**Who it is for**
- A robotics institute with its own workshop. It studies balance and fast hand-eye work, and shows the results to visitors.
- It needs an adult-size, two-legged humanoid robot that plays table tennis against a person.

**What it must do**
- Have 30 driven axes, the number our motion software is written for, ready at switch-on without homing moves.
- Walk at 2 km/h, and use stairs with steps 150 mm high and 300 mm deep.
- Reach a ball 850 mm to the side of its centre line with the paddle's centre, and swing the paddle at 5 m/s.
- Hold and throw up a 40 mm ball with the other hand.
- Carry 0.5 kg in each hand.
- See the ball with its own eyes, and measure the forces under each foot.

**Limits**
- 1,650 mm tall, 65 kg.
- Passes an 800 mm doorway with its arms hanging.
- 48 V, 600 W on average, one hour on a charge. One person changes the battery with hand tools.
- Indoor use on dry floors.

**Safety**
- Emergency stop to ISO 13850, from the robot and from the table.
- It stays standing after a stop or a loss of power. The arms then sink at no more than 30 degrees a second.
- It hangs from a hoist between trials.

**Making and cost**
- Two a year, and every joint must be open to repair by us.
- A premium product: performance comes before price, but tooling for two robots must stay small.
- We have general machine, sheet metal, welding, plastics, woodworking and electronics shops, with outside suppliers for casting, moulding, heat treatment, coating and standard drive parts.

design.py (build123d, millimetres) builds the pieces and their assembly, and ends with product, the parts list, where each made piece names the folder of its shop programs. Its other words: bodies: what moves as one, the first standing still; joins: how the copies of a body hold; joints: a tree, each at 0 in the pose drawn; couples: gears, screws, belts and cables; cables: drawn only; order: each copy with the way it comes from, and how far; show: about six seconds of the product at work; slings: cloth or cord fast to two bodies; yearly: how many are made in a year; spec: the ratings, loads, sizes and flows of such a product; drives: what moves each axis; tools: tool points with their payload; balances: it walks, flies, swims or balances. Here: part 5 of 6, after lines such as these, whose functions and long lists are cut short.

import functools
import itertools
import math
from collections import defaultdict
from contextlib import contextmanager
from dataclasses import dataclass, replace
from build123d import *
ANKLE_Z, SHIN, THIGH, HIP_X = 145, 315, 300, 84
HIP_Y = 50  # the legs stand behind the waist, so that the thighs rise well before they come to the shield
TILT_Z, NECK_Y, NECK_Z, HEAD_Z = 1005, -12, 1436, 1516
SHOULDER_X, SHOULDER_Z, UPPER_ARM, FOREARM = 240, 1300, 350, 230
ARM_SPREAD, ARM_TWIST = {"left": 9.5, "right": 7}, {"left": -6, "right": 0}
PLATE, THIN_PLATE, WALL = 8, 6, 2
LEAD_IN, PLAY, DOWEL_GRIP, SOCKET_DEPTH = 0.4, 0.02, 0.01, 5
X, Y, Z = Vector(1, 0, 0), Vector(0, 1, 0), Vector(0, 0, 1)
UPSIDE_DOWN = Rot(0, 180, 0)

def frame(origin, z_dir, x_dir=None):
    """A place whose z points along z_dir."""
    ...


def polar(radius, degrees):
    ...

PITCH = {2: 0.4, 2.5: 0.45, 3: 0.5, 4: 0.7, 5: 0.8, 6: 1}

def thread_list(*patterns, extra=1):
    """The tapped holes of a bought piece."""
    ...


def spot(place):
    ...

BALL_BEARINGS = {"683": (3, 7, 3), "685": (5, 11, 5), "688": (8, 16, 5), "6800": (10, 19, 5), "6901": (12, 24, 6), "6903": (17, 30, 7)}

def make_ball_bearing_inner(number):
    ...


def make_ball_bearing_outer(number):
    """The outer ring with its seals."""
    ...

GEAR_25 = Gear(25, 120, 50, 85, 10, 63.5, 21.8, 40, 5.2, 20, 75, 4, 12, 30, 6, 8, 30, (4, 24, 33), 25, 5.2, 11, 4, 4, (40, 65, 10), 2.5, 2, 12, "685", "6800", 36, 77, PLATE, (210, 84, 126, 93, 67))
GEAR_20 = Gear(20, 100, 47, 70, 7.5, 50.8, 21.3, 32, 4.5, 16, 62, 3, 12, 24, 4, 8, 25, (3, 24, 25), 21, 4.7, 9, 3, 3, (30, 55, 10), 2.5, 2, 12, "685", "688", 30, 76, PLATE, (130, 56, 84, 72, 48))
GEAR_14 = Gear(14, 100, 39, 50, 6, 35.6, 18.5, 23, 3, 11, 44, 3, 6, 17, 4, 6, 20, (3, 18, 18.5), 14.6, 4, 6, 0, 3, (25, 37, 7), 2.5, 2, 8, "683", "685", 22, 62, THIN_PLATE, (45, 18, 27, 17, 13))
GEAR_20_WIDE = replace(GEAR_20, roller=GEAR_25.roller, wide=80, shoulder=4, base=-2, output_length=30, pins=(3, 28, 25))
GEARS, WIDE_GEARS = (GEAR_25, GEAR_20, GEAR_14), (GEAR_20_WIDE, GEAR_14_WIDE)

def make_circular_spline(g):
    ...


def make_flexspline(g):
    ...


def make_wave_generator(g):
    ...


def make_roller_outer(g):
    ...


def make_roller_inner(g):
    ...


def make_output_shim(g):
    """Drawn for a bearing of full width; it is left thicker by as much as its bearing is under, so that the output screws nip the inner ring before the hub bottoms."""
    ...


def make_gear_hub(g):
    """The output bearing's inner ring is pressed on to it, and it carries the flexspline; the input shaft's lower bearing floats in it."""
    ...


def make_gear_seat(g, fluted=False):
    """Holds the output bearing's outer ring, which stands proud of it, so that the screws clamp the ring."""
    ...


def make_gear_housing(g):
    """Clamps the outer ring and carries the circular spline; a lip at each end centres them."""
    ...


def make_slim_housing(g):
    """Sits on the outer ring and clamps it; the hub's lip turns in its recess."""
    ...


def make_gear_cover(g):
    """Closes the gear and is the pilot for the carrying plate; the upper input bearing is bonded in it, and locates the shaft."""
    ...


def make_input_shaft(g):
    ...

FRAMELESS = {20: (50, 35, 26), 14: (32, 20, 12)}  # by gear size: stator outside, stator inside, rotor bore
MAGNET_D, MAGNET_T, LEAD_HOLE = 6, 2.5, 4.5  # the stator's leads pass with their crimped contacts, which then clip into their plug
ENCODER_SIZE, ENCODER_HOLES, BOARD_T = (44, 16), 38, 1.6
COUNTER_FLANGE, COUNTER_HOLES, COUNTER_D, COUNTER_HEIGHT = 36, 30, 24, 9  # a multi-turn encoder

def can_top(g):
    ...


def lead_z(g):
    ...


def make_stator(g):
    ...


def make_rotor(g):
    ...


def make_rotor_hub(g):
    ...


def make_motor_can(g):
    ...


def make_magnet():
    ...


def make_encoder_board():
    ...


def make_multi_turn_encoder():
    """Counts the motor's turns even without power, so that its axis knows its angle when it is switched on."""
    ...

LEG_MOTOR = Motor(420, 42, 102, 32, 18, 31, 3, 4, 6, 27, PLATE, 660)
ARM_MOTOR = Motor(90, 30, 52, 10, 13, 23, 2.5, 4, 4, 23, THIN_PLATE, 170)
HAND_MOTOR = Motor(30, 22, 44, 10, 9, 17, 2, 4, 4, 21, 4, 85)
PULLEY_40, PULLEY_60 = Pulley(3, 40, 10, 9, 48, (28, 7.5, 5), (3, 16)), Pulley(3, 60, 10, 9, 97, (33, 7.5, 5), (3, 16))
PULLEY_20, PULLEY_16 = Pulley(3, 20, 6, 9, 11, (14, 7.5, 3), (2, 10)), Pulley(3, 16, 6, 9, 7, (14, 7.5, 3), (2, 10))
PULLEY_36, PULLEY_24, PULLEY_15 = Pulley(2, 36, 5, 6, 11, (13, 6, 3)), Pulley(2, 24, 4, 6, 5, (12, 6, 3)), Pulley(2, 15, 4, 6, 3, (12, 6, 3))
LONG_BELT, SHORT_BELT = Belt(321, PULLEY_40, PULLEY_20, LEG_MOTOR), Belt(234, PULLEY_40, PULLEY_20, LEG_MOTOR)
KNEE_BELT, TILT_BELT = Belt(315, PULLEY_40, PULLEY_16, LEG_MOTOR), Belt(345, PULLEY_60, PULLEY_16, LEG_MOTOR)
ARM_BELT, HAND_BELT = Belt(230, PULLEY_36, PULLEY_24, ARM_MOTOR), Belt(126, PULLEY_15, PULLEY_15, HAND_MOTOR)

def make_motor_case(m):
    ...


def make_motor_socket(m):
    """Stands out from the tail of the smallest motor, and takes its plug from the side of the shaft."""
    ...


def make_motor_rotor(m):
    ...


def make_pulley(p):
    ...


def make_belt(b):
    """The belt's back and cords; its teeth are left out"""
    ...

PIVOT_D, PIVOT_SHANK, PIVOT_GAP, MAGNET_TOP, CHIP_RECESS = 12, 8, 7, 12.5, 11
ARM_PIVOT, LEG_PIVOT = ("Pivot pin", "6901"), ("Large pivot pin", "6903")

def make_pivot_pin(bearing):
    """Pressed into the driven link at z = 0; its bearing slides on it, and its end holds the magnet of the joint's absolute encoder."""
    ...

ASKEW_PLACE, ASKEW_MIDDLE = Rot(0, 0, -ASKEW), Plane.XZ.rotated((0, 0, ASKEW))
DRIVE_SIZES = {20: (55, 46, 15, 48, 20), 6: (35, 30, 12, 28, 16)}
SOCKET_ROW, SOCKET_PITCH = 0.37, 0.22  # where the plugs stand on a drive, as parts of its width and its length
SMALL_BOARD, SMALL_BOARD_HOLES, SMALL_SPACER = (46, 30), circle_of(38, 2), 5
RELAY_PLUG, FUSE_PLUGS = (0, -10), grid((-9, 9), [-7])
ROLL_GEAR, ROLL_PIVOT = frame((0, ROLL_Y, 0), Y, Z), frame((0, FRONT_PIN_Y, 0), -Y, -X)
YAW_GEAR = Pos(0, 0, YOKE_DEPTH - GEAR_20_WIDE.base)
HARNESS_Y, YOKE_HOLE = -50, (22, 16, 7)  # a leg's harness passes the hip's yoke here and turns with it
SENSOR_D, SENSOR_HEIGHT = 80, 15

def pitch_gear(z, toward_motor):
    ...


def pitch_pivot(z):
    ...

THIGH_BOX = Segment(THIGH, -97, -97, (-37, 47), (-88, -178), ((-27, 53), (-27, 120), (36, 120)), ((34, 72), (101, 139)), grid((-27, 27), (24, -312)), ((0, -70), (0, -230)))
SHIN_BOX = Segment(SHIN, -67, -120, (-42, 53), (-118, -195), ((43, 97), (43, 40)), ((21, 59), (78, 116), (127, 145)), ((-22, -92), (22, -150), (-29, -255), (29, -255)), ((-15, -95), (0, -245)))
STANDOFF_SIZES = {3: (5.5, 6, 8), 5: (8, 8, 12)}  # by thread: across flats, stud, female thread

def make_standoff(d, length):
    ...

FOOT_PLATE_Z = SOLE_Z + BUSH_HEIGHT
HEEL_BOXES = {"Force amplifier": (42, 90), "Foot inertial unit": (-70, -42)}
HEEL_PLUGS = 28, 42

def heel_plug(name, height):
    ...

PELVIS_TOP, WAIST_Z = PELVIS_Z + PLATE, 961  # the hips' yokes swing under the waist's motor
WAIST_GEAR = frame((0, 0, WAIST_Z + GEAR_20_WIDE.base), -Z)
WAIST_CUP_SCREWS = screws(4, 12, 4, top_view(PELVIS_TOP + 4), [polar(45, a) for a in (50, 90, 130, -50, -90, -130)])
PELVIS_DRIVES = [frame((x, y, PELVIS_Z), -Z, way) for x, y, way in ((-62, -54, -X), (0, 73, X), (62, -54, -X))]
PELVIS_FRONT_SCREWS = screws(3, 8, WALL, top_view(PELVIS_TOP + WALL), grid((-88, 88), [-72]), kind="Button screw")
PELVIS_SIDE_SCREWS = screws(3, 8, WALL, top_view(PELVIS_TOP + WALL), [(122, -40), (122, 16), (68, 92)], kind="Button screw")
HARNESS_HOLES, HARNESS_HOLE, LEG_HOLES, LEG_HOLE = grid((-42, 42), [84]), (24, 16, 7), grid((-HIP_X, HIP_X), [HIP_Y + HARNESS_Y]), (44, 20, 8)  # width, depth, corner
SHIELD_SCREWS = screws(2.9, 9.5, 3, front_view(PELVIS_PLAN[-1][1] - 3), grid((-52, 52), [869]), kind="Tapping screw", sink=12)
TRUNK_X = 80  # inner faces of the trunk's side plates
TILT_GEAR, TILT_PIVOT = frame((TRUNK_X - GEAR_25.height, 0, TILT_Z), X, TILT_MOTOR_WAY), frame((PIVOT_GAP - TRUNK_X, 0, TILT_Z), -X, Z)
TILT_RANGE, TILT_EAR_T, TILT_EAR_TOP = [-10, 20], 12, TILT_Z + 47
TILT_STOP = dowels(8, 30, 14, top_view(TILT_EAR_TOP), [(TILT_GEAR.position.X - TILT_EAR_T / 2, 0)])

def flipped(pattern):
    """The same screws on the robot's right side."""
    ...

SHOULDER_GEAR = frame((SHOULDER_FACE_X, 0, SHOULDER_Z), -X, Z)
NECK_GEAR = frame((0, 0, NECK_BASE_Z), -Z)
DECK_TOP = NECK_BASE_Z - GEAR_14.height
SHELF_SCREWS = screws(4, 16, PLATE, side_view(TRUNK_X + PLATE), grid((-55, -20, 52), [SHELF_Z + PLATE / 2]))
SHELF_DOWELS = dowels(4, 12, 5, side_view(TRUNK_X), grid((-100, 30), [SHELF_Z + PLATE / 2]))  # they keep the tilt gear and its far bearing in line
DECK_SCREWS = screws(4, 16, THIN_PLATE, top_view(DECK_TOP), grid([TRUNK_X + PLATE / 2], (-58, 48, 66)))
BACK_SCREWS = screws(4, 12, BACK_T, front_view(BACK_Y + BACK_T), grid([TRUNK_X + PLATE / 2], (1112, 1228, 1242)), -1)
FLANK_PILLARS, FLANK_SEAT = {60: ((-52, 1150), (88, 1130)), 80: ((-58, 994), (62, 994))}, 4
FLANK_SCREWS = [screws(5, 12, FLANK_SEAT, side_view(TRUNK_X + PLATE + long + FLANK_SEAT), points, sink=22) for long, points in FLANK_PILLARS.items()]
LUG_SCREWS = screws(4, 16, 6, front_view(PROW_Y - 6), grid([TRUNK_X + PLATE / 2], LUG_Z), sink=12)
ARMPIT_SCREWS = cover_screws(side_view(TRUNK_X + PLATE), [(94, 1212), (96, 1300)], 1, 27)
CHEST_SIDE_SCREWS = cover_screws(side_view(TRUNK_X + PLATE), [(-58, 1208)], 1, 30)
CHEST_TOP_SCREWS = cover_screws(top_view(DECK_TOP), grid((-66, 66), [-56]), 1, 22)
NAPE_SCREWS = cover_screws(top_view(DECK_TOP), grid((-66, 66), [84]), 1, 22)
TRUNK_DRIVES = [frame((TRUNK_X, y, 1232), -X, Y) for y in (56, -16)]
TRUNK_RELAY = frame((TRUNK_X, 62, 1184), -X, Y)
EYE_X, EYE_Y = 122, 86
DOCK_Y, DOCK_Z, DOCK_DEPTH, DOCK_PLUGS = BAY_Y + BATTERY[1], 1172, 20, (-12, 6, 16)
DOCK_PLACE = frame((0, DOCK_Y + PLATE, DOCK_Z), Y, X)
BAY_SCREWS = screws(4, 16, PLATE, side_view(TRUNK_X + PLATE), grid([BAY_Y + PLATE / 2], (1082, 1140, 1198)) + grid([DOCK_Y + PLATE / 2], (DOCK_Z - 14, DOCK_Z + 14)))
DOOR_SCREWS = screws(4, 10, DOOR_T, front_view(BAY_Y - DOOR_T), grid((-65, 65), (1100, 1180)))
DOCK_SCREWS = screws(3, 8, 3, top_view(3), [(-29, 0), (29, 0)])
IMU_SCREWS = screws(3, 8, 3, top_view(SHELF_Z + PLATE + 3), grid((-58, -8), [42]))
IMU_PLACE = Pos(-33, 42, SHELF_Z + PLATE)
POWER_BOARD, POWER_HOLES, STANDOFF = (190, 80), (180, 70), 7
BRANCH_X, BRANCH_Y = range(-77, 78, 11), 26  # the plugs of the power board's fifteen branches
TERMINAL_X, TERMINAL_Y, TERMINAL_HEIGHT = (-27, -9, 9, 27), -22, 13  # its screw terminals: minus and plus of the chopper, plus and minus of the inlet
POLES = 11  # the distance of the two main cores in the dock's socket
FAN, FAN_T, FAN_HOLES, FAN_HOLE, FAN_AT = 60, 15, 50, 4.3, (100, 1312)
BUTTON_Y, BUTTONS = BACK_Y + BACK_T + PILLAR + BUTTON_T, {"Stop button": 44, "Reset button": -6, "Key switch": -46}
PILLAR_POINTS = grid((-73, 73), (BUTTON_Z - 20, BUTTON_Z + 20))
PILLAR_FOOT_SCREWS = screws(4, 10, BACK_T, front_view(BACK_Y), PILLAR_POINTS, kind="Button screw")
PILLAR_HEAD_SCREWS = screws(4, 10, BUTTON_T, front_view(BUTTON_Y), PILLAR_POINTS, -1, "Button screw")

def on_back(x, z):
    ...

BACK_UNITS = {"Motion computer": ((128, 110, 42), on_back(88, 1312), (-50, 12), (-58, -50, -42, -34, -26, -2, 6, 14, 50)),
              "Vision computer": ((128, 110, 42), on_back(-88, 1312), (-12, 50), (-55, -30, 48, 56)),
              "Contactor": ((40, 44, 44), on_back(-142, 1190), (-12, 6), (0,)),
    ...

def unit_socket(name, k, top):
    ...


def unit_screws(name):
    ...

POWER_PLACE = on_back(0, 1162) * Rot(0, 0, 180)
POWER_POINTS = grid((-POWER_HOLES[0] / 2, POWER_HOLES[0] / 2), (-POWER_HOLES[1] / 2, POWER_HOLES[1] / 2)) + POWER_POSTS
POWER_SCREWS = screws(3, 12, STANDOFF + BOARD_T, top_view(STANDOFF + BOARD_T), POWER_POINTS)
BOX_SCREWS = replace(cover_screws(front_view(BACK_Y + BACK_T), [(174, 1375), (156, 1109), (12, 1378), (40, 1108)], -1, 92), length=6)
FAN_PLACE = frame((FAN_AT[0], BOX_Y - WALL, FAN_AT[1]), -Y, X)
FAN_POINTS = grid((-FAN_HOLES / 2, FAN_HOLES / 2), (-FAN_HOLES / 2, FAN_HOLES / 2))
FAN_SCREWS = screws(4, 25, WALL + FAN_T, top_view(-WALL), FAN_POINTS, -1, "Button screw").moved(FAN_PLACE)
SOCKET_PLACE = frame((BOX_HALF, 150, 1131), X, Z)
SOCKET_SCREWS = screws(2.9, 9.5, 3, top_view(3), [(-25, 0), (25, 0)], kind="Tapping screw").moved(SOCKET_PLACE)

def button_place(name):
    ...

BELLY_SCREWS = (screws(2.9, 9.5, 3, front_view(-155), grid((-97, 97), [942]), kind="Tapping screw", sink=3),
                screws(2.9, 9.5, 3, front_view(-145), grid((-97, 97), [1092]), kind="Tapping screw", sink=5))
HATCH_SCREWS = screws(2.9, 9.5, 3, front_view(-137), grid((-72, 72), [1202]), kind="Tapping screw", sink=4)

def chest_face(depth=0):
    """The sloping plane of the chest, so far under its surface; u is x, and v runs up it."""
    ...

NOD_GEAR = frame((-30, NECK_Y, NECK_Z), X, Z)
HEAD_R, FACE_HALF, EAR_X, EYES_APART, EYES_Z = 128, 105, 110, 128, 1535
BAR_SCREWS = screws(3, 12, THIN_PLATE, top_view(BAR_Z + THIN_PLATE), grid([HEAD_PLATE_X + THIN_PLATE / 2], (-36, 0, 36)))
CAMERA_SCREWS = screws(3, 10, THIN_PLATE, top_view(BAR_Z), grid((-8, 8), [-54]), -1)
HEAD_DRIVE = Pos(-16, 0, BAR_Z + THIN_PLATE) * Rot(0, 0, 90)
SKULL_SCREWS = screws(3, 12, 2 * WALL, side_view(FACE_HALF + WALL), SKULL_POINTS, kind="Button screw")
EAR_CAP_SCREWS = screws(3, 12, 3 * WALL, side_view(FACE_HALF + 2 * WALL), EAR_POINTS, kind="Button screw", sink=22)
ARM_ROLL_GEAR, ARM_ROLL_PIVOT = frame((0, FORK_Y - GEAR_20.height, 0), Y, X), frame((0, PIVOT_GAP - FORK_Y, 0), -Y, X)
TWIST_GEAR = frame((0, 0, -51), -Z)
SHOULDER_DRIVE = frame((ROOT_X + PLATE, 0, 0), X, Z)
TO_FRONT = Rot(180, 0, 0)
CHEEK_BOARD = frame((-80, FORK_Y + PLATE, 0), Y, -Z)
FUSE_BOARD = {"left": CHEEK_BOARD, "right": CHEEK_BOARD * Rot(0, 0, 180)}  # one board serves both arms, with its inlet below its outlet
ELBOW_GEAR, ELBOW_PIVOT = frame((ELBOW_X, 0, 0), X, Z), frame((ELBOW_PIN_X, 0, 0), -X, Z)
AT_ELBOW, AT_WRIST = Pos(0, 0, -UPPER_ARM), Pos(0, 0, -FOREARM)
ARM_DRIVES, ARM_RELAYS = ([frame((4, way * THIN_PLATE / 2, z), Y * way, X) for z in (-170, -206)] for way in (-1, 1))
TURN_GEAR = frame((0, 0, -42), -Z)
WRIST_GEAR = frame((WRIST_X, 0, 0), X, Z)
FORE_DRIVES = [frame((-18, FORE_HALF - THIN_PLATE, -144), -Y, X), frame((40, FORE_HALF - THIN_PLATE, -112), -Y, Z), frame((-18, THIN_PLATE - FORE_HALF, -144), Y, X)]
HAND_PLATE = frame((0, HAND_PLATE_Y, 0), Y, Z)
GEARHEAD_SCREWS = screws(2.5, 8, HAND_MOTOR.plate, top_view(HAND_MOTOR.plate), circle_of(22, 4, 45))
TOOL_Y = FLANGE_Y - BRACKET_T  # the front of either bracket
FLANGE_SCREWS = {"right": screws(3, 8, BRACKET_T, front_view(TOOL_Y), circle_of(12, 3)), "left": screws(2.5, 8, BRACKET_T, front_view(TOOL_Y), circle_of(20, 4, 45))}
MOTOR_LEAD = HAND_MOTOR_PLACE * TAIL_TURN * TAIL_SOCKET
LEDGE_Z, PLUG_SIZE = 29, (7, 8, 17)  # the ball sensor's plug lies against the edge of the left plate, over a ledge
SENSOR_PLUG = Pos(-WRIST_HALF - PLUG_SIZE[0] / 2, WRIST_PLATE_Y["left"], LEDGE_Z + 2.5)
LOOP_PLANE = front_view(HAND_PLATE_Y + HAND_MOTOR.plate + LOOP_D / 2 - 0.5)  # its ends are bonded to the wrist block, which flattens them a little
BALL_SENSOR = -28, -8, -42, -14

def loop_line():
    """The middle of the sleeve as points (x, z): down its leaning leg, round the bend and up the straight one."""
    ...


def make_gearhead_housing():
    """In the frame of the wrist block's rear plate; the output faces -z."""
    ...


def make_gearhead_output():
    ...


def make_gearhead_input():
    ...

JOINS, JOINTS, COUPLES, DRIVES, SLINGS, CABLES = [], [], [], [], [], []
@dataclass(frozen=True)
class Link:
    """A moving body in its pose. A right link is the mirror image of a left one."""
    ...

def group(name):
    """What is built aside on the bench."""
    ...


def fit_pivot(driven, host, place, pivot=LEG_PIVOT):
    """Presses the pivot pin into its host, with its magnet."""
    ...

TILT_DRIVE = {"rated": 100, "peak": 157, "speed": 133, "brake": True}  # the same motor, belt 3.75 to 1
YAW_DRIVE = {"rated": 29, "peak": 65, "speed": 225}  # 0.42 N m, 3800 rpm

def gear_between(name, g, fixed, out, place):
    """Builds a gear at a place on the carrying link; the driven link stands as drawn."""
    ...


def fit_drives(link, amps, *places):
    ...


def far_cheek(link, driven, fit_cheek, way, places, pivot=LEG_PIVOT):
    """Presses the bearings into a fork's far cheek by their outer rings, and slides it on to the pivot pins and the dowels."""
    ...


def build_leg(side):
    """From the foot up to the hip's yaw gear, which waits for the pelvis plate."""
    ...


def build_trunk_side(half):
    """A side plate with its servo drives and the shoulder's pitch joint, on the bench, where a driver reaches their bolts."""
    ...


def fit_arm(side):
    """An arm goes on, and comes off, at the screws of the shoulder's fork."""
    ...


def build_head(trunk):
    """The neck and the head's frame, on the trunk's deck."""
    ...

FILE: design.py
def finish_head(head):
    with group("camera bar") as name:
        head.fit("Camera bar")
        for x in (-EYES_APART / 2, EYES_APART / 2):
            head.fit("Camera", Z, 10, Pos(x, 0, 0))
            head.screw(CAMERA_SCREWS.moved(Pos(x, 0, 0)))
        fit_drives(head, 6, HEAD_DRIVE)
    head.bring(name, Z, 20)
    head.screw(BAR_SCREWS)
    with group("face") as name:
        face = head.fit("Face shell")
        rim, visor, strip = head.fit("Visor rim", Y, 30), head.fit("Visor", Y, 30), head.fit("Crest strip", Y, 30)
        JOINS.extend([[rim, face, "glue"], [visor, rim, "glue"], [strip, face, "glue"]])
    head.bring(name, -Y, 130)
    head.fit("Rear shell", Y, 130)
    for half in (head, replace(head, side="right")):
        half.fit("Side frame", X, 60)
        half.screw(SKULL_SCREWS)
        half.fit("Ear cap", X, 10, ASKEW_PLACE, ASKEW_MIDDLE)
        half.screw(EAR_CAP_SCREWS)


def build_back_box(trunk, halves):
    with group("electronics") as name:
        trunk.fit("Back plate")
        for unit, (_, place, _, _) in BACK_UNITS.items():
            trunk.at(place).fit(unit, Z, 10)
            trunk.screw(unit_screws(unit).moved(place))
        board = trunk.at(POWER_PLACE)
        board.step([board.put("Board spacer", Pos(x, y, 0)) for x, y in POWER_POINTS], Z, 10)
        board.fit("Power board", Z, 10, Pos(0, 0, STANDOFF))
        board.screw(POWER_SCREWS)
        trunk.step([trunk.put("Button pillar", on_back(*p)) for p in PILLAR_POINTS], Y, 10)
        trunk.screw(PILLAR_FOOT_SCREWS)
        with group("buttons") as buttons:
            trunk.fit("Button plate")
            for button in BUTTONS:
                trunk.at(button_place(button)).fit(button, Z, 45)
                trunk.at(button_place(button)).fit("Panel nut", -Z, 40)
        trunk.bring(buttons, Y, 45)
        trunk.screw(PILLAR_HEAD_SCREWS)
    trunk.bring(name, Y, 35)
    for half in halves:
        half.screw(BACK_SCREWS)
    for half in halves:
        with group(f"{half.side} back box") as name:
            half.fit_handed("Back box")
            fan = half.at(FAN_PLACE)
            fan.fit("Fan", Z, 20)
            half.at(SOCKET_PLACE).fit("Charge socket" if half.side == "left" else "Network socket", Z, 20)
            half.screw(FAN_SCREWS, SOCKET_SCREWS)
            fan.step([fan.put("Lock nut M4", Pos(x, y, FAN_T)) for x, y in FAN_POINTS], Z, 12)
        half.bring(name, Y, 95)
        half.screw(BOX_SCREWS)


def build_robot():
    pelvis, waist, trunk = (Link(name, Location()) for name in ("pelvis", "waist", "trunk"))
    halves = trunk, replace(trunk, side="right")
    LINKS.update(pelvis=pelvis, waist=waist, trunk=trunk)
    plate = pelvis.fit("Pelvis plate")
    for grommet, points in (("Harness grommet", HARNESS_HOLES), ("Leg harness grommet", LEG_HOLES)):
        JOINS.extend([pelvis.fit(grommet, Z, 10, Pos(*p, PELVIS_TOP)), plate, "glue"] for p in points)
    fit_drives(pelvis, 20, *PELVIS_DRIVES)
    for side in ("left", "right"):
        with group(f"{side} leg") as name:
            hip_yaw = build_leg(side)
        pelvis.bring(name, -Z, 40)
        hip_yaw.direct_drive(YAW_DRIVE)

    with group("waist") as name:
        block_copy = waist.fit("Waist block")
        fit_pivot(waist, block_copy, TILT_PIVOT)
        waist_yaw = gear_between("waist yaw", GEAR_20_WIDE, pelvis, waist, WAIST_GEAR)
        pelvis.fit("Waist cup", -Z, 60, WAIST_GEAR)
        waist_yaw.direct_drive(YAW_DRIVE)
    pelvis.bring(name, Z, 90)
    pelvis.screw(WAIST_CUP_SCREWS)
    pelvis.fit("Pelvis front", -Y, 40)
    pelvis.screw(PELVIS_FRONT_SCREWS)
    pelvis.fit("Pelvis shield", -Y, 10)
    pelvis.screw(SHIELD_SCREWS)
    for half in (pelvis, replace(pelvis, side="right")):
        half.fit_handed("Pelvis side", Vector(1, 1, 0).normalized(), 60)
        half.screw(PELVIS_SIDE_SCREWS)

    tilt = gear_between("waist tilt", GEAR_25, trunk, waist, TILT_GEAR)
    with group("left trunk side") as name:
        build_trunk_side(trunk)
    trunk.bring(name, X, 30)
    tilt.belt_drive(TILT_BELT, TILT_DRIVE)
    with group("shelf") as name:
        trunk.pin(trunk.fit("Shelf"), SHELF_DOWELS, flipped(SHELF_DOWELS))
        trunk.fit("Inertial unit", Z, 10, IMU_PLACE)
        trunk.screw(IMU_SCREWS)
    trunk.bring(name, -X, 20)
    trunk.screw(SHELF_SCREWS)
    waist.pin(block_copy, TILT_STOP)
    trunk.fit("Battery frame", -Y, 20)
    with group("dock") as name:
        trunk.fit("Dock bar")
        trunk.at(DOCK_PLACE).fit("Battery dock", Z, 10)
        trunk.at(DOCK_PLACE).screw(DOCK_SCREWS)
    trunk.bring(name, -X, 20)
    trunk.screw(BAY_SCREWS)
    far_cheek(trunk, [waist], lambda: build_trunk_side(halves[1]), -X, [TILT_PIVOT])
    halves[1].screw(SHELF_SCREWS, BAY_SCREWS)
    waist_yaw.axis(pelvis, waist, (0, 0, TILT_Z), Z, [-45, 45])
    tilt.axis(waist, trunk, (0, 0, TILT_Z), X, TILT_RANGE)

    for half in halves:
        with group(f"{half.side} flank") as name:
            flank = half.fit_handed("Flank")
            JOINS.append([half.fit_handed("Flank vent", Y, 25), flank, "glue"])
        half.step([half.put(f"Standoff {long}", frame((TRUNK_X + PLATE + long, *p), X)) for long, points in FLANK_PILLARS.items() for p in points], X, 12)
        half.bring(name, X, 120)
        half.screw(*FLANK_SCREWS, LUG_SCREWS)
        half.fit_handed("Armpit panel", Y, 110)
        half.screw(ARMPIT_SCREWS)
        fit_arm(half.side)

    with group("neck") as name:
        head = build_head(trunk)
    trunk.bring(name, Z, 50)
    for half in halves:
        half.screw(DECK_SCREWS)

    trunk.fit("Nape cover", Y, 110)
    trunk.screw(NAPE_SCREWS)
    for half in halves:
        half.fit("Lifting eye", Z, 12, Pos(EYE_X, EYE_Y, DECK_TOP))
    with group("chest") as name:
        chest = trunk.fit("Chest panel")
        for half in halves:
            JOINS.append([half.fit_handed("Chest wedge", Y, 20), chest, "glue"])
        JOINS.append([trunk.fit("Chest strip", Y, 20, chest_face(WALL + 2).location), chest, "glue"])
    trunk.bring(name, -Y, 160)
    trunk.screw(CHEST_TOP_SCREWS, CHEST_SIDE_SCREWS, flipped(CHEST_SIDE_SCREWS))
    trunk.fit("Belly panel", -Y, 30)
    trunk.screw(*BELLY_SCREWS)
    build_back_box(trunk, halves)
    finish_head(head)
    trunk.fit("Battery", -Y, 190)  # last, so that nothing is wired to a live dock
    trunk.fit("Battery door", -Y, 40)
    trunk.screw(DOOR_SCREWS)
    hatch = trunk.fit("Chest hatch", -Y, 20)
    trunk.screw(HATCH_SCREWS)
    JOINS.append([trunk.fit("Hatch boss", -Y, 20), hatch, "glue"])


LINKS = {}
build_robot()


# ---------------------------------------------------------------- cables
# The harness is sleeved where it crosses a joint and tied to the frame on both sides, with slack between; sleeves, ties and plugs are not drawn
# The cores are FEP-insulated. A bus has two for 48 V, a CAN pair and a pair for safe torque off; a feed has only the first two, a control lead only the pairs.
MAIN, RETURN, SUPPLY = (6.5, "#b3261c plastic"), (6.5, "black plastic"), (4, "#b3261c plastic")  # one core of 10 square mm each; two of 0.75
WAIST_BUS, SHOULDER_BUS, ARM_BUS = (6, "black rubber"), (5, "black rubber"), (4, "black rubber")  # 2.5, 1.5 and 0.75 square mm
FEED, CONTROL = (4, "black rubber"), (3, "#55585c plastic")  # 1.5 and 0.14 square mm
LARGE_MOTOR, SMALL_MOTOR = (6, "#dcdcd6 plastic"), (3, "#dcdcd6 plastic")  # phases of 1.5 and 0.34 square mm
SIGNAL, ENCODER, SENSOR = (3, "#55585c plastic"), (2, "#b3261c plastic"), (2, "black plastic")
OUT, BACK = (1.5, "#b3261c plastic"), (1.5, "black plastic")  # single cores of 0.34 square mm
BUS, AXIS = 1, -1  # a drive's two rows of plugs
BUNDLE_R = 4.1  # from the middle of a leg's harness to each of its six leads


def cable(kind, start, end, *way):
    """From one terminal to another; each is a link whose z points out of it. way: a link, then points on it, and so on; a point may be a place whose z is the cable's direction."""
    stations = [(start.name, start.point((0, 0, 0)), start.way(Z))]
    for item in way:
        if isinstance(item, Link):
            link = item
        else:
            stations.append((link.name, link.point(item.position), link.at(item).way(Z)) if isinstance(item, Location) else (link.name, link.point(item), None))
    stations.append((end.name, end.point((0, 0, 0)), -end.way(Z)))
    between_neighbours = lambda k: sum(((stations[n + 1][1] - stations[n][1]).normalized() for n in (k - 1, k)), Vector()).normalized()
    CABLES.append({"d": kind[0], "finish": kind[1], "through": [[body, spot(p), spot(between_neighbours(k) if v is None else v)] for k, (body, p, v) in enumerate(stations)]})


def rolling_loop(first, second, radius, bend_r, level, enter, leave, spare):
    """A U that lies round the z of the link first, and rolls as second turns. The bus comes along -z at one angle, runs round at a level, turns back below it
    and leaves at another angle. Its two legs span spare degrees together, which is more than enter and leave ever come apart."""
    def station(s, z, heading):
        turn, (ahead, up) = Rot(0, 0, math.degrees(s / radius)), polar(1, heading)
        return turn * frame((radius, 0, z), (0, ahead, up), X)

    def arc(s, z, angles, way):
        return [station(s + polar(bend_r, a)[0], z + polar(bend_r, a)[1], a + 90 * way) for a in angles]

    def leg(s0, s1, z, heading):
        count = math.ceil(abs(s1 - s0) / (0.8 * radius))
        return [station(s0 + (s1 - s0) * k / count, z, heading) for k in range(1, count)]

    start, stop = (math.radians(a) * radius + bend_r for a in (enter, leave))
    bend, low = (start + stop + math.radians(spare) * radius) / 2, level - 2 * bend_r
    return [first, *arc(start, level + bend_r, (180, 225, 270), 1), *leg(start, bend, level, 0), *arc(bend, level - bend_r, (90, 45, 0), -1),
            first.at(Location(), second.name), *arc(bend, level - bend_r, (-45, -90), -1), *leg(bend, stop, low, 180), *arc(stop, low - bend_r, (90, 135, 180), 1)]


def strand(way, k):
    """The way of one of the six leads that lie in a sleeve round a middle line; the links on that line stand upright."""
    stations, link = [], None
    for item in way:
        link = item if isinstance(item, Link) else link
        stations += [] if item is link else [(link, Vector(item))]
    middle, across, lead = [link.pose.position + p for link, p in stations], X, []
    for n, (link, p) in enumerate(stations):
        along = sum(((b - a).normalized() for a, b in itertools.pairwise(middle[max(n - 1, 0):n + 2])), Vector()).normalized()
        across = (across - along * across.dot(along)).normalized()
        lead += [link, frame(p, along, across) * Pos(*polar(BUNDLE_R, 60 * k))]
    return lead


def sockets(link, place, amps):
    length, width, height, _, _ = DRIVE_SIZES[amps]
    return lambda row, slot: link.at(place * Pos(slot * SOCKET_PITCH * length, row * SOCKET_ROW * width, height))


def motor_plug(link, gear, g, b):
    return link.at(gear * frame((b.centres, 0, g.height - b.motor.length), -Z))


def stator_plug(link, gear, g):
    return link.at(gear * frame((0, FRAMELESS[g.size][0] / 2 - 1.6, lead_z(g)), Y))


def encoder_plug(link, place, z=PIVOT_GAP + PLATE):
    return link.at(place * frame((0, -6, z + BOARD_T + 1.5), -Y))


def counter_plug(link, gear, g):
    return link.at(gear * frame((0, -COUNTER_D / 2, can_top(g) + 5), -Y))


def unit_plug(name, k, top=False):
    """The contacts of a socket underneath, or on top of, a unit on the back plate."""
    return LINKS["trunk"].at(BACK_UNITS[name][1] * unit_socket(name, k, top) * Pos(0, 0, -SOCKET_DEPTH))


def pole(plug, k):
    """One of a plug's two terminals, -1 or 1."""
    return plug.at(Pos(0, 2 * k, 0))


def board_plug(k, side="left"):
    """A branch of the power board, counted from that side."""
    return replace(LINKS["trunk"], side=side).at(POWER_PLACE * Pos(BRANCH_X[k], BRANCH_Y, STANDOFF + BOARD_T))


def terminal(k, way):
    """The cable lug on a screw terminal of the power board."""
    return LINKS["trunk"].at(POWER_PLACE * frame((TERMINAL_X[k], TERMINAL_Y, STANDOFF + BOARD_T + TERMINAL_HEIGHT), way))


def small_board_plug(link, place, at=RELAY_PLUG):
    return link.at(place * Pos(*at, SMALL_SPACER + BOARD_T))

def wire_leg(side):
    yoke, cross, thigh, shin, ankle, foot = (LINKS[f"{side} {name}"] for name in ("hip yoke", "hip cross", "thigh", "shin", "ankle cross", "foot"))
    pelvis, (trunk, waist, base) = yoke.at(Location(), "pelvis"), (replace(LINKS[name], side=side) for name in ("trunk", "waist", "pelvis"))
    hip_yaw, waist_yaw = (sockets(base, PELVIS_DRIVES[k], 20) for k in (2, 1))
    hip_roll, knee, hip_pitch = (sockets(thigh, place, 20) for place in THIGH_BOX.drive_places)
    ankle_roll, ankle_pitch = (sockets(shin, place, 20) for place in SHIN_BOX.drive_places)
    amplifier, inertial = ([foot.at(heel_plug(name, height)) for height in HEEL_PLUGS] for name in HEEL_BOXES)
    cable(WAIST_BUS, waist_yaw(BUS, 1), hip_yaw(BUS, 0), base, (19, 50, 879), (38, 29, 872), (51, 0, 873), (59, -26, 878))
    # The harness crosses the waist near both its axes, drops before the hip's yaw gear through the two lined windows, and is tied under the yoke's.
    harness = [trunk, (49, 90, 1188), (49, 87, 1147), (40, 81, 1089), (13, 55, 1032), waist, (9, 3, 1007), (9, -33, 991), base, (34, -62, 966), (66, -48, 944), (81, -17, 938), (HIP_X, HIP_Y + HARNESS_Y, 916),
               yoke, (0, HARNESS_Y, 112), (0, HARNESS_Y, 103), (0, HARNESS_Y, 88), (-6, -39, 50), cross, (-19, -8, 9), thigh, (-21, 29, -67), (-18, 28, -95)]
    cable(FEED, board_plug(1, side), hip_pitch(BUS, 1), trunk, (64, 138, 1205), (60, 121, 1225), (56, 95, 1210), *strand(harness, 0), thigh, (-4, 31, -140), (25, 30, -178), (46, 20, -203), (53, 0, -209))
    cable(FEED, board_plug(2, side), ankle_pitch(BUS, -1), trunk, (55, 138, 1204), (53, 124, 1224), (51, 98, 1209), *strand(harness, 5), thigh, (-16, 36, -150), (-15, 33, -200), (-18, 21, -247),
          shin, (-15, 18, -5), (-3, 16, -58), (42, 16, -98), (63, 1, -114))
    cable(FEED, board_plug(3, side), ankle_roll(BUS, -1), trunk, (44, 138, 1204), (44, 124, 1224), (45, 99, 1210), *strand(harness, 4), thigh, (-24, 35, -150), (-22, 32, -198), (-24, 16, -242),
          shin, (-9, 1, -1), (-21, 30, -52), (40, 34, -108), (52, 4, -169))
    cable(FEED, board_plug(4, side), knee(BUS, 1), trunk, (34, 138, 1205), (38, 122, 1225), (42, 95, 1210), *strand(harness, 3), thigh, (-22, 24, -140), (-16, 23, -183), (-12, 10, -206))
    cable(FEED, board_plug(5, side), hip_roll(BUS, 0), trunk, (24, 138, 1205), (29, 118, 1229), (42, 90, 1215), *strand(harness, 2), thigh, (-16, 21, -126), (-13, 2, -146))
    control = [*strand(harness, 1), thigh, (-12, 20, -126), (-10, 2, -139)]
    if side == "left":
        cable(CONTROL, unit_plug("Motion computer", 6), hip_roll(BUS, 1), trunk, (84, 129, 1242), (66, 115, 1231), (55, 94, 1215), *control)
    else:
        cable(CONTROL, unit_plug("Motion computer", 1), hip_roll(BUS, 1), trunk, (-25, 122, 1245), (12, 96, 1242), (43, 87, 1220), *control)
    cable(CONTROL, hip_roll(BUS, -1), knee(BUS, 0), thigh, (-10, 11, -165), (-10, 24, -185), (-10, 15, -208))
    cable(CONTROL, knee(BUS, -1), hip_pitch(BUS, 0), thigh, (1, -5, -228), (38, -1, -220))
    cable(CONTROL, hip_pitch(BUS, -1), ankle_pitch(BUS, 1), thigh, (1, 25, -243), shin, (-19, 2, -2), (-2, 14, -49))
    cable(CONTROL, ankle_pitch(BUS, 0), ankle_roll(BUS, 0), shin, (60, -1, -122), (60, -2, -151))
    cable(SMALL_MOTOR, hip_yaw(AXIS, 1), stator_plug(pelvis, YAW_GEAR, GEAR_20), base, (60, -68, 885), (94, -46, 886), (106, -28, 915), (116, 6, 937), (121, 69, 938), (98, 88, 942))
    cable(ENCODER, hip_yaw(AXIS, -1), counter_plug(pelvis, YAW_GEAR, GEAR_20), base, (81, -66, 889), (103, -40, 895), (103, -24, 917), (95, 3, 944), (87, 24, 953))
    cable(LARGE_MOTOR, hip_roll(AXIS, 0), motor_plug(yoke, ROLL_GEAR, GEAR_25, SHORT_BELT), thigh, (-33, 26, -98), cross, (-10, -2, -50))
    cable(ENCODER, hip_roll(AXIS, 1), encoder_plug(yoke, ROLL_PIVOT), thigh, (-27, -22, -71), cross, (-12, -30, 1), yoke, (-6, -50, 32), (-2, -67, 31))
    cable(LARGE_MOTOR, hip_pitch(AXIS, 0), motor_plug(thigh, pitch_gear(0, -Z), GEAR_25, LONG_BELT), thigh, (18, 9, -213), (12, 23, -203), (3, 29, -191), (-29, 28, -159), (-53, 16, -137), (-50, 5, -122))
    cable(ENCODER, hip_pitch(AXIS, 1), encoder_plug(thigh, pitch_pivot(0)), thigh, (17, -19, -201), (6, -26, -185), (7, -26, -165), (7, -27, -119), (-6, -26, -96), (-29, -17, -73), (-50, -13, -49),
          (-63, -16, -29))
    cable(LARGE_MOTOR, knee(AXIS, -1), motor_plug(thigh, pitch_gear(-THIGH, Z), GEAR_25, KNEE_BELT), thigh, (-48, -10, -224), (-54, -1, -205), (-48, 0, -191))
    cable(ENCODER, knee(AXIS, 0), encoder_plug(thigh, pitch_pivot(-THIGH)), thigh, (-50, -16, -225), (-52, -15, -241), (-65, -18, -286))
    cable(LARGE_MOTOR, ankle_pitch(AXIS, -1), motor_plug(shin, pitch_gear(-SHIN, Z), GEAR_25, LONG_BELT), shin, (-3, 19, -132), (-43, 27, -173), (-52, 14, -187), (-47, 4, -196))
    cable(ENCODER, ankle_pitch(AXIS, 0), encoder_plug(shin, pitch_pivot(-SHIN)), shin, (-15, -19, -162), (-35, -21, -204), (-45, -17, -239), (-66, -19, -304))
    cable(LARGE_MOTOR, ankle_roll(AXIS, 0), motor_plug(foot, UPSIDE_DOWN * ROLL_GEAR, GEAR_25, SHORT_BELT), shin, (11, 30, -202), ankle, (-2, -2, 50))
    cable(ENCODER, ankle_roll(AXIS, -1), encoder_plug(foot, UPSIDE_DOWN * ROLL_PIVOT), shin, (22, -18, -180), (13, -24, -196), (12, -26, -211), (7, -26, -228), (-10, -27, -253), ankle, (-12, -28, 27),
          (-11, -27, -1), foot, (-1, -44, -31), (4, -60, -35), (2, -70, -27))
    cable(WAIST_BUS, ankle_roll(BUS, 1), inertial[1], shin, (49, 0, -157), (27, 30, -210), (-20, 7, -269), ankle, (-21, -3, -13), foot, (-40, -13, -57), (-64, 6, -76))
    cable(SIGNAL, inertial[0], amplifier[1], foot, (-27, 38, -83), (-5, 27, -91), (31, 38, -86))
    cable(SIGNAL, amplifier[0], foot.at(frame((SENSOR_D / 2, 0, FOOT_PLATE_Z + 13), X)))
    return hip_yaw


def wire_arm(side):
    shoulder, root, upper, elbow, fore, wrist, hand = (LINKS[f"{side} {name}"] for name in ("shoulder", "shoulder block", "upper arm", "elbow block", "forearm", "wrist", "hand"))
    trunk = replace(LINKS["trunk"], side=side)
    swing, roll = sockets(trunk, TRUNK_DRIVES[0], 20), sockets(shoulder, SHOULDER_DRIVE, 20)
    twist, bend = (sockets(upper, place, 6) for place in ARM_DRIVES)
    turn, pitch, tilt = (sockets(fore, place, 6) for place in FORE_DRIVES)
    shoulder_loop = rolling_loop(trunk.at(frame((0, 0, SHOULDER_Z), -X, Y)), shoulder, 43.5, 15, -94, 0, 64, 210)
    arm_loop = rolling_loop(root, upper, 34.6, 13, -51, 215, 360 + ARM_TWIST[side], 250)[:-1]
    forearm_loop = rolling_loop(elbow, fore, 29.3, 13, -46.5, 180, 180 - ARM_TWIST[side], 180)
    fuse_plugs = [small_board_plug(shoulder, TO_FRONT * FUSE_BOARD[side], at) for at in FUSE_PLUGS]
    if side == "left":
        (fuse_in, fuse_out), to_fuse, from_fuse = fuse_plugs, ((-50, -65, 17), (-65, -70, 2)), ((-64, -66, 5), (-50, -63, -4))
    else:  # the arm is a mirror image, and its board is not
        (fuse_out, fuse_in), to_fuse, from_fuse = fuse_plugs, ((-62, -62, 23), (-80, -71, 5)), ((-80, -64, 5), (-65, -63, -3))
    cable(FEED, board_plug(0, side), swing(BUS, -1), trunk, (72, 135, 1198), (64, 130, 1214), (61, 95, 1216), (48, 57, 1215))
    cable(SHOULDER_BUS, swing(BUS, 1), roll(BUS, -1), trunk, (44, 65, 1230), (49, 55, 1272), *shoulder_loop, shoulder, (-70, 15, -38), (-61, -7, -24))
    cable(SHOULDER_BUS, roll(BUS, 1), fuse_in, shoulder, (-58, -21, 12), (-47, -38, 19), *to_fuse)
    cable(ARM_BUS, fuse_out, twist(BUS, 1), shoulder, *from_fuse, (-45, -33, -11), root, (-35, -18, -9), (-31, -14, -18), *arm_loop, upper, (32, -4, -93), (35, -8, -115), (18, -32, -145))
    cable(ARM_BUS, twist(BUS, -1), bend(BUS, 0), upper, (0, -33, -177))
    cable(ARM_BUS, bend(BUS, -1), turn(BUS, -1), upper, (-7, -30, -210), (-17, -13, -240), (-26, -14, -270), (-35, -11, -294), elbow, (-29, -11, 1), *forearm_loop, fore, (-26, 4, -127))
    cable(ARM_BUS, turn(BUS, 1), pitch(BUS, 1), fore, (-4, 5, -132), (15, 2, -129), (27, 5, -110))
    cable(ARM_BUS, turn(BUS, 0), tilt(BUS, 0), fore, (-17, 4, -138), (-17, -6, -151))
    cable(SMALL_MOTOR, swing(AXIS, 0), small_board_plug(trunk, TRUNK_RELAY), trunk, (45, 58, 1235), (41, 61, 1199), (52, 62, 1189))
    cable(SMALL_MOTOR, roll(AXIS, 0.5), small_board_plug(shoulder, CHEEK_BOARD), shoulder, (-61, 25, 2), (-45, 44, 12), (-53, 65, 3))
    cable(SMALL_MOTOR, twist(AXIS, 0), small_board_plug(upper, ARM_RELAYS[0]), upper, (13, -31, -164), (30, -17, -151), (29, 7, -142), (14, 23, -152))
    cable(SMALL_MOTOR, bend(AXIS, 1), small_board_plug(upper, ARM_RELAYS[1]), upper, (20, -29, -233), (24, -5, -243), (12, 26, -218))
    cable(SMALL_MOTOR, swing(AXIS, 1), stator_plug(trunk, SHOULDER_GEAR, GEAR_20), trunk, (56, 64, 1252), (55, 51, 1261))
    cable(ENCODER, swing(AXIS, -1), counter_plug(trunk, SHOULDER_GEAR, GEAR_20), trunk, (41, -22, 1286))
    cable(SMALL_MOTOR, roll(AXIS, 1), stator_plug(shoulder, ARM_ROLL_GEAR, GEAR_20), shoulder, (-44, 47, -13), (-29, 57, -24), (-9, 65, -35))
    cable(ENCODER, roll(AXIS, 0), encoder_plug(shoulder, ARM_ROLL_GEAR, can_top(GEAR_20)), shoulder, (-45, 63, 10), (-6, 79, 14))
    cable(ENCODER, roll(AXIS, -1), encoder_plug(shoulder, ARM_ROLL_PIVOT), shoulder, (-57, -41, -13))
    cable(SMALL_MOTOR, twist(AXIS, 1), stator_plug(upper, TWIST_GEAR, GEAR_14), upper, (6, -40, -143))
    cable(ENCODER, twist(AXIS, -1), counter_plug(upper, TWIST_GEAR, GEAR_14), upper, (-8, -21, -150), (-8, -1, -148), (-8, 33, -147))
    cable(SMALL_MOTOR, bend(AXIS, 0), motor_plug(upper, AT_ELBOW * ELBOW_GEAR, GEAR_14, ARM_BELT), upper, (-2, -25, -222), (-24, -10, -254))
    cable(ENCODER, bend(AXIS, -1), encoder_plug(upper, AT_ELBOW * ELBOW_PIVOT), upper, (-11, -21, -220), (-29, -11, -255), (-31, -7, -278), (-42, -11, -301))
    cable(SMALL_MOTOR, turn(AXIS, -1), stator_plug(fore, TURN_GEAR, GEAR_14), fore, (-13, 0, -160), (-7, -5, -160), (4, -14, -151), (16, -26, -130), (11, -30, -119), (2, -24, -113))
    cable(ENCODER, turn(AXIS, 1), counter_plug(fore, TURN_GEAR, GEAR_14), fore, (-2, 8, -151), (5, 23, -135))
    cable(SMALL_MOTOR, pitch(AXIS, -1), motor_plug(fore, AT_WRIST * WRIST_GEAR, GEAR_14, ARM_BELT), fore, (43, 5, -121), (7, 16, -125), (-3, 6, -138))
    to_wrist = fore, (-17, 3, -160), (-22, 8, -175), wrist, (-18, 10, 32)
    if side == "right":
        top, *bend, end = (LOOP_PLANE.from_local_coords(p) for p in loop_line())
        sleeved = [frame(p, way, Y) for p, way in zip((top, *bend, end), (bend[0] - top, bend[0] - top, bend[2] - bend[0], Z, Z))]
        cable(SMALL_MOTOR, tilt(AXIS, -1), wrist.at(MOTOR_LEAD), *to_wrist, (-23, 15, 17), (-25, 25, 2), *sleeved, (11, 31, 12), frame((11, 22, 26), -Y), (3, 4, 27), (-10, -4, 33))
    else:
        plug_top, plug_foot = wrist.at(SENSOR_PLUG * Pos(0, 0, PLUG_SIZE[2])), wrist.at(SENSOR_PLUG * Pos(0, 2, 0) * UPSIDE_DOWN)
        cable(SMALL_MOTOR, tilt(AXIS, -1), wrist.at(MOTOR_LEAD), *to_wrist, (-15, -4, 30))
        cable(SENSOR, tilt(AXIS, 1), plug_top, fore, (-12, 0, -160), wrist, (-17, -8, 58), (-22, -20, 60))
        cable(SENSOR, plug_foot, hand.at(Pos(-16, TOOL_Y - 5, BALL_SENSOR[3])), wrist, (-24, -21, 15), (-24, -28, 3), hand, (-22, -39, -2))
    return swing


def wire_robot():
    pelvis, waist, trunk, neck, head = (LINKS[name] for name in ("pelvis", "waist", "trunk", "neck", "head"))
    right = replace(trunk, side="right")
    (left_hip_yaw, _), (left_arm, right_arm) = map(wire_leg, ("left", "right")), map(wire_arm, ("left", "right"))
    tilt, waist_yaw, neck_yaw, nod = sockets(trunk, TRUNK_DRIVES[1], 20), sockets(pelvis, PELVIS_DRIVES[1], 20), sockets(right, TRUNK_DRIVES[1], 6), sockets(head, HEAD_DRIVE, 6)
    motion, vision, contactor, converter, relay, receiver, chopper = (functools.partial(unit_plug, name) for name in BACK_UNITS)
    stop, reset, key = (trunk.at(button_place(name) * frame((0, 0, -40), -Z)) for name in BUTTONS)
    charge_in, logic_out = (trunk.at(DOCK_PLACE * Pos(x, 0, DOCK_DEPTH)) for x in DOCK_PLUGS[1:])
    plus, minus = (trunk.at(DOCK_PLACE * Pos(DOCK_PLUGS[0], y, DOCK_DEPTH)) for y in (-POLES / 2, POLES / 2))
    fan, socket = FAN_PLACE * frame((0, -FAN / 2, FAN_T / 2), -Y), SOCKET_PLACE * frame((0, 0, SOCKET_DEPTH - 14), -Z)
    cable(MAIN, plus, contactor(1, top=True), trunk, (-13, 91, 1215), (-27, 118, 1234), (-110, 133, 1238))
    cable(MAIN, contactor(0), terminal(2, Z), trunk, (-119, 145, 1141), (-68, 158, 1138), (-23, 156, 1140))
    cable(RETURN, minus, terminal(3, Z), trunk, (-19, 101, 1207), (-19, 145, 1205), (-24, 165, 1171))
    cable(MAIN, terminal(1, -Y), chopper(1), trunk, (8, 127, 1123), (7, 112, 1116), (8, 97, 1122))
    cable(RETURN, terminal(0, -Y), chopper(0), trunk, (27, 127, 1123), (27, 112, 1116), (27, 97, 1122))
    cable(FEED, board_plug(6), tilt(BUS, 0), trunk, (11, 136, 1201), (12, 127, 1222), (22, 87, 1227))
    cable(WAIST_BUS, board_plug(8), waist_yaw(BUS, 0), trunk, (-12, 145, 1209), (-17, 128, 1237), (-20, 81, 1219), (-24, 69, 1157), (-27, 84, 1090), waist, (-37, 81, 1023), (-34, 64, 969), pelvis, (-39, 79, 938),
          (-42, 84, 915), (-36, 78, 883), (-19, 66, 873), (-5, 58, 881))
    cable(CONTROL, tilt(BUS, -1), left_hip_yaw(BUS, 1), trunk, (43, -19, 1213), (33, 11, 1205), (38, 49, 1182), (48, 70, 1132), (49, 76, 1077), waist, (47, 70, 1016), pelvis, (44, 80, 951), (41, 81, 914),
          (39, 69, 892), (38, 36, 884), (44, 1, 884), (48, -26, 887))
    cable(SUPPLY, board_plug(7), neck_yaw(BUS, 1), trunk, (-1, 136, 1201), (-3, 128, 1220), (-8, 86, 1216), (-21, 54, 1215), (-39, 19, 1218))
    cable(ARM_BUS, neck_yaw(BUS, -1), nod(BUS, 0), trunk, (-44, 24, 1284), (-19, 58, 1320), (-5, 42, 1351), neck, (-2, 33, 1426), (-17, 26, 1471), head, (-52, 18, 1511), (-55, 9, 1540), (-37, 3, 1546))
    cable(SUPPLY, logic_out, converter(0, top=True), trunk, (14, 79, 1207), (21, 99, 1238), (58, 157, 1245), (99, 136, 1239))
    cable(SUPPLY, trunk.at(socket), charge_in, trunk, (131, 145, 1165), (74, 159, 1220), (35, 134, 1228), (28, 93, 1205))
    cable(SUPPLY, converter(4, top=True), motion(8))
    cable(SUPPLY, converter(0), vision(1), trunk, (121, 136, 1130), (82, 155, 1161), (22, 158, 1194), (-44, 150, 1225))
    cable(OUT, pole(converter(2, top=True), -1), pole(key, -1), trunk, (117, 132, 1227), (37, 128, 1218), (-7, 140, 1232))
    cable(BACK, pole(converter(2, top=True), 1), pole(key, 1), trunk, (118, 133, 1224), (58, 140, 1225))
    cable(SIGNAL, converter(1, top=True), relay(0), trunk, (110, 128, 1238), (67, 124, 1246), (21, 106, 1249))
    cable(SIGNAL, pole(stop, -1), pole(relay(3), -1), trunk, (-23, 98, 1255))
    cable(SIGNAL, pole(stop, 1), pole(relay(3), 1), trunk, (16, 124, 1244), (1, 104, 1249), (-12, 103, 1254))
    cable(OUT, pole(reset, -1), pole(relay(4), -1), trunk, (-15, 123, 1242))
    cable(BACK, pole(reset, 1), pole(relay(4), 1), trunk, (-16, 116, 1246))
    cable(SIGNAL, receiver(0), relay(1), trunk, (6, 93, 1256))
    cable(SIGNAL, relay(5), contactor(0, top=True), trunk, (-62, 112, 1243), (-139, 126, 1229))
    cable(SIGNAL, relay(2), motion(0), trunk, (13, 118, 1241))
    cable(SIGNAL, right.at(socket), vision(0), trunk, (-161, 151, 1139), (-167, 152, 1181), (-166, 149, 1207))
    cable(SIGNAL, motion(0, top=True), vision(1, top=True), trunk, (30, 134, 1377), (0, 134, 1364), (-30, 134, 1377))
    cable(OUT, pole(motion(1, top=True), -1), pole(trunk.at(fan), -1), trunk, (98, 141, 1376), (98, 160, 1370), (98, 180, 1272))
    cable(BACK, pole(motion(1, top=True), 1), pole(trunk.at(fan), 1), trunk, (102, 144, 1375), (102, 160, 1370), (102, 176, 1274))
    cable(OUT, pole(vision(0, top=True), -1), pole(right.at(fan), -1), trunk, (-98, 141, 1376), (-98, 160, 1370), (-98, 180, 1272))
    cable(BACK, pole(vision(0, top=True), 1), pole(right.at(fan), 1), trunk, (-102, 144, 1375), (-102, 160, 1370), (-102, 176, 1274))
    cable(CONTROL, motion(2), right_arm(BUS, 0), trunk, (-21, 88, 1231))
    cable(CONTROL, motion(3), neck_yaw(BUS, 0), trunk, (38, 123, 1238), (17, 63, 1234), (-17, 34, 1230))
    cable(SIGNAL, motion(4), trunk.at(IMU_PLACE * Pos(-12, 0, 18)), trunk, (-11, 59, 1160))
    cable(CONTROL, motion(5), tilt(BUS, 1), trunk, (54, 114, 1227), (33, 69, 1230))
    cable(CONTROL, motion(7), left_arm(BUS, 0), trunk, (81, 117, 1238), (61, 111, 1234), (52, 80, 1239), (51, 60, 1224))
    cable(SIGNAL, vision(2), head.at(frame((-EYES_APART / 2, -39, EYES_Z), Y)), trunk, (-41, 113, 1242), (-8, 63, 1318), neck, (-7, 36, 1384), (-16, 33, 1451), head, (-55, -3, 1518))
    cable(SIGNAL, vision(3), head.at(frame((EYES_APART / 2, -39, EYES_Z), Y)), trunk, (-14, 115, 1243), (-5, 98, 1270), (13, 63, 1316), neck, (7, 37, 1378), (10, 36, 1407), head, (49, 7, 1511))
    cable(LARGE_MOTOR, tilt(AXIS, 0), motor_plug(trunk, TILT_GEAR, GEAR_25, TILT_BELT), trunk, (-36, 34, 1202))
    cable(ENCODER, tilt(AXIS, -1), encoder_plug(trunk, TILT_PIVOT), trunk, (30, -30, 1238), (-61, -29, 1193), (-75, -22, 1133), (-92, -15, 1079))
    cable(SMALL_MOTOR, waist_yaw(AXIS, 1), stator_plug(pelvis, WAIST_GEAR, GEAR_20), pelvis, (15, 48, 869), (15, 31, 868), (20, -26, 866), (9, -35, 873))
    cable(ENCODER, waist_yaw(AXIS, -1), counter_plug(pelvis, WAIST_GEAR, GEAR_20))
    cable(SMALL_MOTOR, neck_yaw(AXIS, 1), stator_plug(trunk, NECK_GEAR, GEAR_14), trunk, (-32, -18, 1282), (-6, -30, 1313))
    cable(ENCODER, neck_yaw(AXIS, -1), counter_plug(trunk, NECK_GEAR, GEAR_14), trunk, (-9, 23, 1296))
    cable(SMALL_MOTOR, nod(AXIS, 1), stator_plug(head, NOD_GEAR, GEAR_14), head, (6, 4, 1543), (28, -8, 1516), (30, -11, 1497), (30, -13, 1472), (35, -38, 1448))
    cable(ENCODER, nod(AXIS, -1), counter_plug(head, NOD_GEAR, GEAR_14), head, (-1, -2, 1539), (27, 6, 1518), (31, 4, 1488))


wire_robot()


# ---------------------------------------------------------------- the pieces: how each is built, and what it is
SHAPES, PIECES = {}, {}
HARD_ALLOY, ALLOY, STEEL = "aluminium 7075-T6", "aluminium 6061-T6", "steel C45"
BRIGHT = "aluminium"
SILVER, BLACK, DARK, BLUE = "#c9cdce paint", "#19191b paint", "#3b3a3d paint", "#6fa6c6 paint"
SIDES = "left", "right"
# Covers that go into the resin printer's vat are of tough resin; the larger ones are printed in ABS or formed from sheet.


def made(name, build, material, finish, *args):
    SHAPES[name] = functools.partial(build, *args)
    PIECES[name] = {"folder": name.lower().replace(" ", "_"), "material": material, "finish": finish}


def made_handed(name, build, material, finish, *args):
    for side in SIDES:
        made(f"{name} {side}", build, material, finish, *args, side)


def bought(name, build, sold_as, *args, **facts):
    SHAPES[name] = functools.partial(build, *args)
    PIECES[name] = {"bought": sold_as, **facts}


def bought_standoff(d, long, material, finish):
    flats, stud, thread = STANDOFF_SIZES[d]
    bought(f"Standoff {long}", make_standoff, f"hexagon pillar M{d} x {long}, male and female, {flats} across flats", d, long, material=material, finish=finish, grams=round(0.0067 * flats ** 2 * (long + 1), 1),
           threads=[{"male": male, "d": d, "pitch": PITCH[d], "from": [0, 0, z0], "to": [0, 0, z1]} for male, z0, z1 in ((False, 0, -min(thread, long - 1)), (True, -long, -long - stud))])


def set_screw_threads(pattern, inner, outer):
    along = lambda place, d: spot(Z * place.position.Z + Plane(place).z_dir * d / 2)
    return [{"male": False, "d": pattern.d, "pitch": PITCH[pattern.d], "from": along(p, inner), "to": along(p, outer)} for p in pattern.places]


for g in GEARS + WIDE_GEARS:
    for piece, build in (("hub", make_gear_hub), ("seat", make_gear_seat), ("housing", make_slim_housing if g.slim else make_gear_housing)):
        made(f"Gear {piece} {g.tag}", build, HARD_ALLOY, BRIGHT, g)
    if g.tag == g.roller_tag:
        made(f"Output shim {g.tag}", make_output_shim, STEEL, "ground steel", g)
        bearing = "{} bearing {} x {} x {}, sealed".format("four-point contact ball" if g is GEAR_14 else "crossed roller", *g.roller)
        for ring, build, grams in zip(("outer", "inner"), (make_roller_outer, make_roller_inner), g.grams[3:]):
            bought(f"Output bearing {g.tag} {ring} ring", build, bearing, g, material="bearing steel", finish="ground steel", grams=grams)
for g in GEARS:
    n, (spline, cup, plug) = g.size, g.grams[:3]
    made(f"Gear cover {n}", make_gear_cover, HARD_ALLOY, BRIGHT, g)
    made(f"Input shaft {n}", make_input_shaft, STEEL, "steel", g)
    reducer = f"strain wave reducer, cup component set {n}, {g.ratio} to 1, drilled and reamed to order"
    bought(f"Circular spline {n}", make_circular_spline, reducer, g, material="cast iron", finish="grey steel", grams=spline)
    bought(f"Flexspline {n}", make_flexspline, reducer, g, material="alloy steel", finish="bright steel", grams=cup)
    bought(f"Wave generator {n}", make_wave_generator, reducer, g, material="bearing steel", finish="bright steel", grams=plug,
           threads=set_screw_threads(g.plug_screws, g.plug_bore, g.plug_d))
for g, motor, grams in ((GEAR_20, "frameless torque motor 50 x 14, bore 26, 48 V, 0.42 N m", (114, 42)), (GEAR_14, "frameless torque motor 32 x 14, bore 12, 48 V, 0.1 N m", (52, 17))):
    made(f"Rotor hub {g.size}", make_rotor_hub, HARD_ALLOY, BRIGHT, g)
    made(f"Motor can {g.size}", make_motor_can, ALLOY, BRIGHT, g)
    bought(f"Stator {g.size}", make_stator, motor, g, material="laminated silicon steel, copper", finish="copper", grams=grams[0])
    bought(f"Rotor {g.size}", make_rotor, motor, g, material="steel ring with neodymium magnets", finish="nickel", grams=grams[1])
for number in BALL_BEARINGS:
    bought(f"Bearing {number} inner ring", make_ball_bearing_inner, f"BEARING {number}", number)
    bought(f"Bearing {number} outer ring", make_ball_bearing_outer, f"BEARING {number}", number)
for m in (LEG_MOTOR, ARM_MOTOR, HAND_MOTOR):
    extras = "keyed shaft, encoder and spring-applied holding brake of 0.9 N m" if m is LEG_MOTOR else "batteryless multi-turn absolute encoder"
    motor = f"brushless servomotor 48 V {m.watts} W with {extras}, {m.d} x {m.length}"
    bought(f"Servomotor {m.watts} W case", make_motor_case, motor, m, material="steel, copper", finish="black steel", grams=0.8 * m.grams, threads=thread_list(m.face_screws))
    bought(f"Servomotor {m.watts} W rotor", make_motor_rotor, motor, m, material="steel", finish="steel", grams=0.2 * m.grams)
    if m is HAND_MOTOR:
        bought(f"Servomotor {m.watts} W socket", make_motor_socket, motor, m, material="PBT", finish="#9aa39a plastic", grams=2)
for p in (PULLEY_40, PULLEY_20, PULLEY_60, PULLEY_16, PULLEY_36, PULLEY_24, PULLEY_15):
    bought(p.name, make_pulley, f"timing pulley, {p.pitch} mm pitch, {p.teeth} teeth, {p.belt} mm belt, bore {p.bore}" + " with keyway" * bool(p.key_size), p, material="aluminium 6061", finish=BRIGHT, grams=p.grams,
           threads=set_screw_threads(p.set_screws(0), p.bore, p.hub[0]))
for b in (LONG_BELT, SHORT_BELT, KNEE_BELT, TILT_BELT, ARM_BELT, HAND_BELT):
    bought(f"Belt {b.length}", make_belt, f"timing belt round-tooth {b.large.pitch} mm, {b.large.belt} wide, endless, {b.length} long", b, material="rubber", finish="black rubber", flexible=True)
gearhead = "strain wave gearhead 8 with input shaft and flange output, 100 to 1, 2.4 N m"
bought("Gearhead housing", make_gearhead_housing, gearhead, material="steel", finish=BRIGHT, grams=65, threads=thread_list(GEARHEAD_SCREWS))
bought("Gearhead output", make_gearhead_output, gearhead, material="steel", finish="bright steel", grams=36, threads=thread_list(*(s.moved(HAND_PLATE.inverse()) for s in FLANGE_SCREWS.values())))
bought("Gearhead input", make_gearhead_input, gearhead, material="steel", finish="bright steel", grams=12)
for pin, number in (ARM_PIVOT, LEG_PIVOT):
    made(pin, make_pivot_pin, "stainless steel 303", "stainless steel", number)
bought("Encoder magnet", make_magnet, f"sensor magnet {MAGNET_D} x {MAGNET_T}, neodymium, magnetised across its diameter", material="neodymium", finish="nickel", grams=0.5)
bought("Multi-turn encoder", make_multi_turn_encoder, "magnetic kit encoder 36, absolute, multi-turn without battery, 5 V, SSI", material="circuit board in a steel cap", finish="nickel", grams=18)
made("Encoder board", make_encoder_board, "FR4", "green")
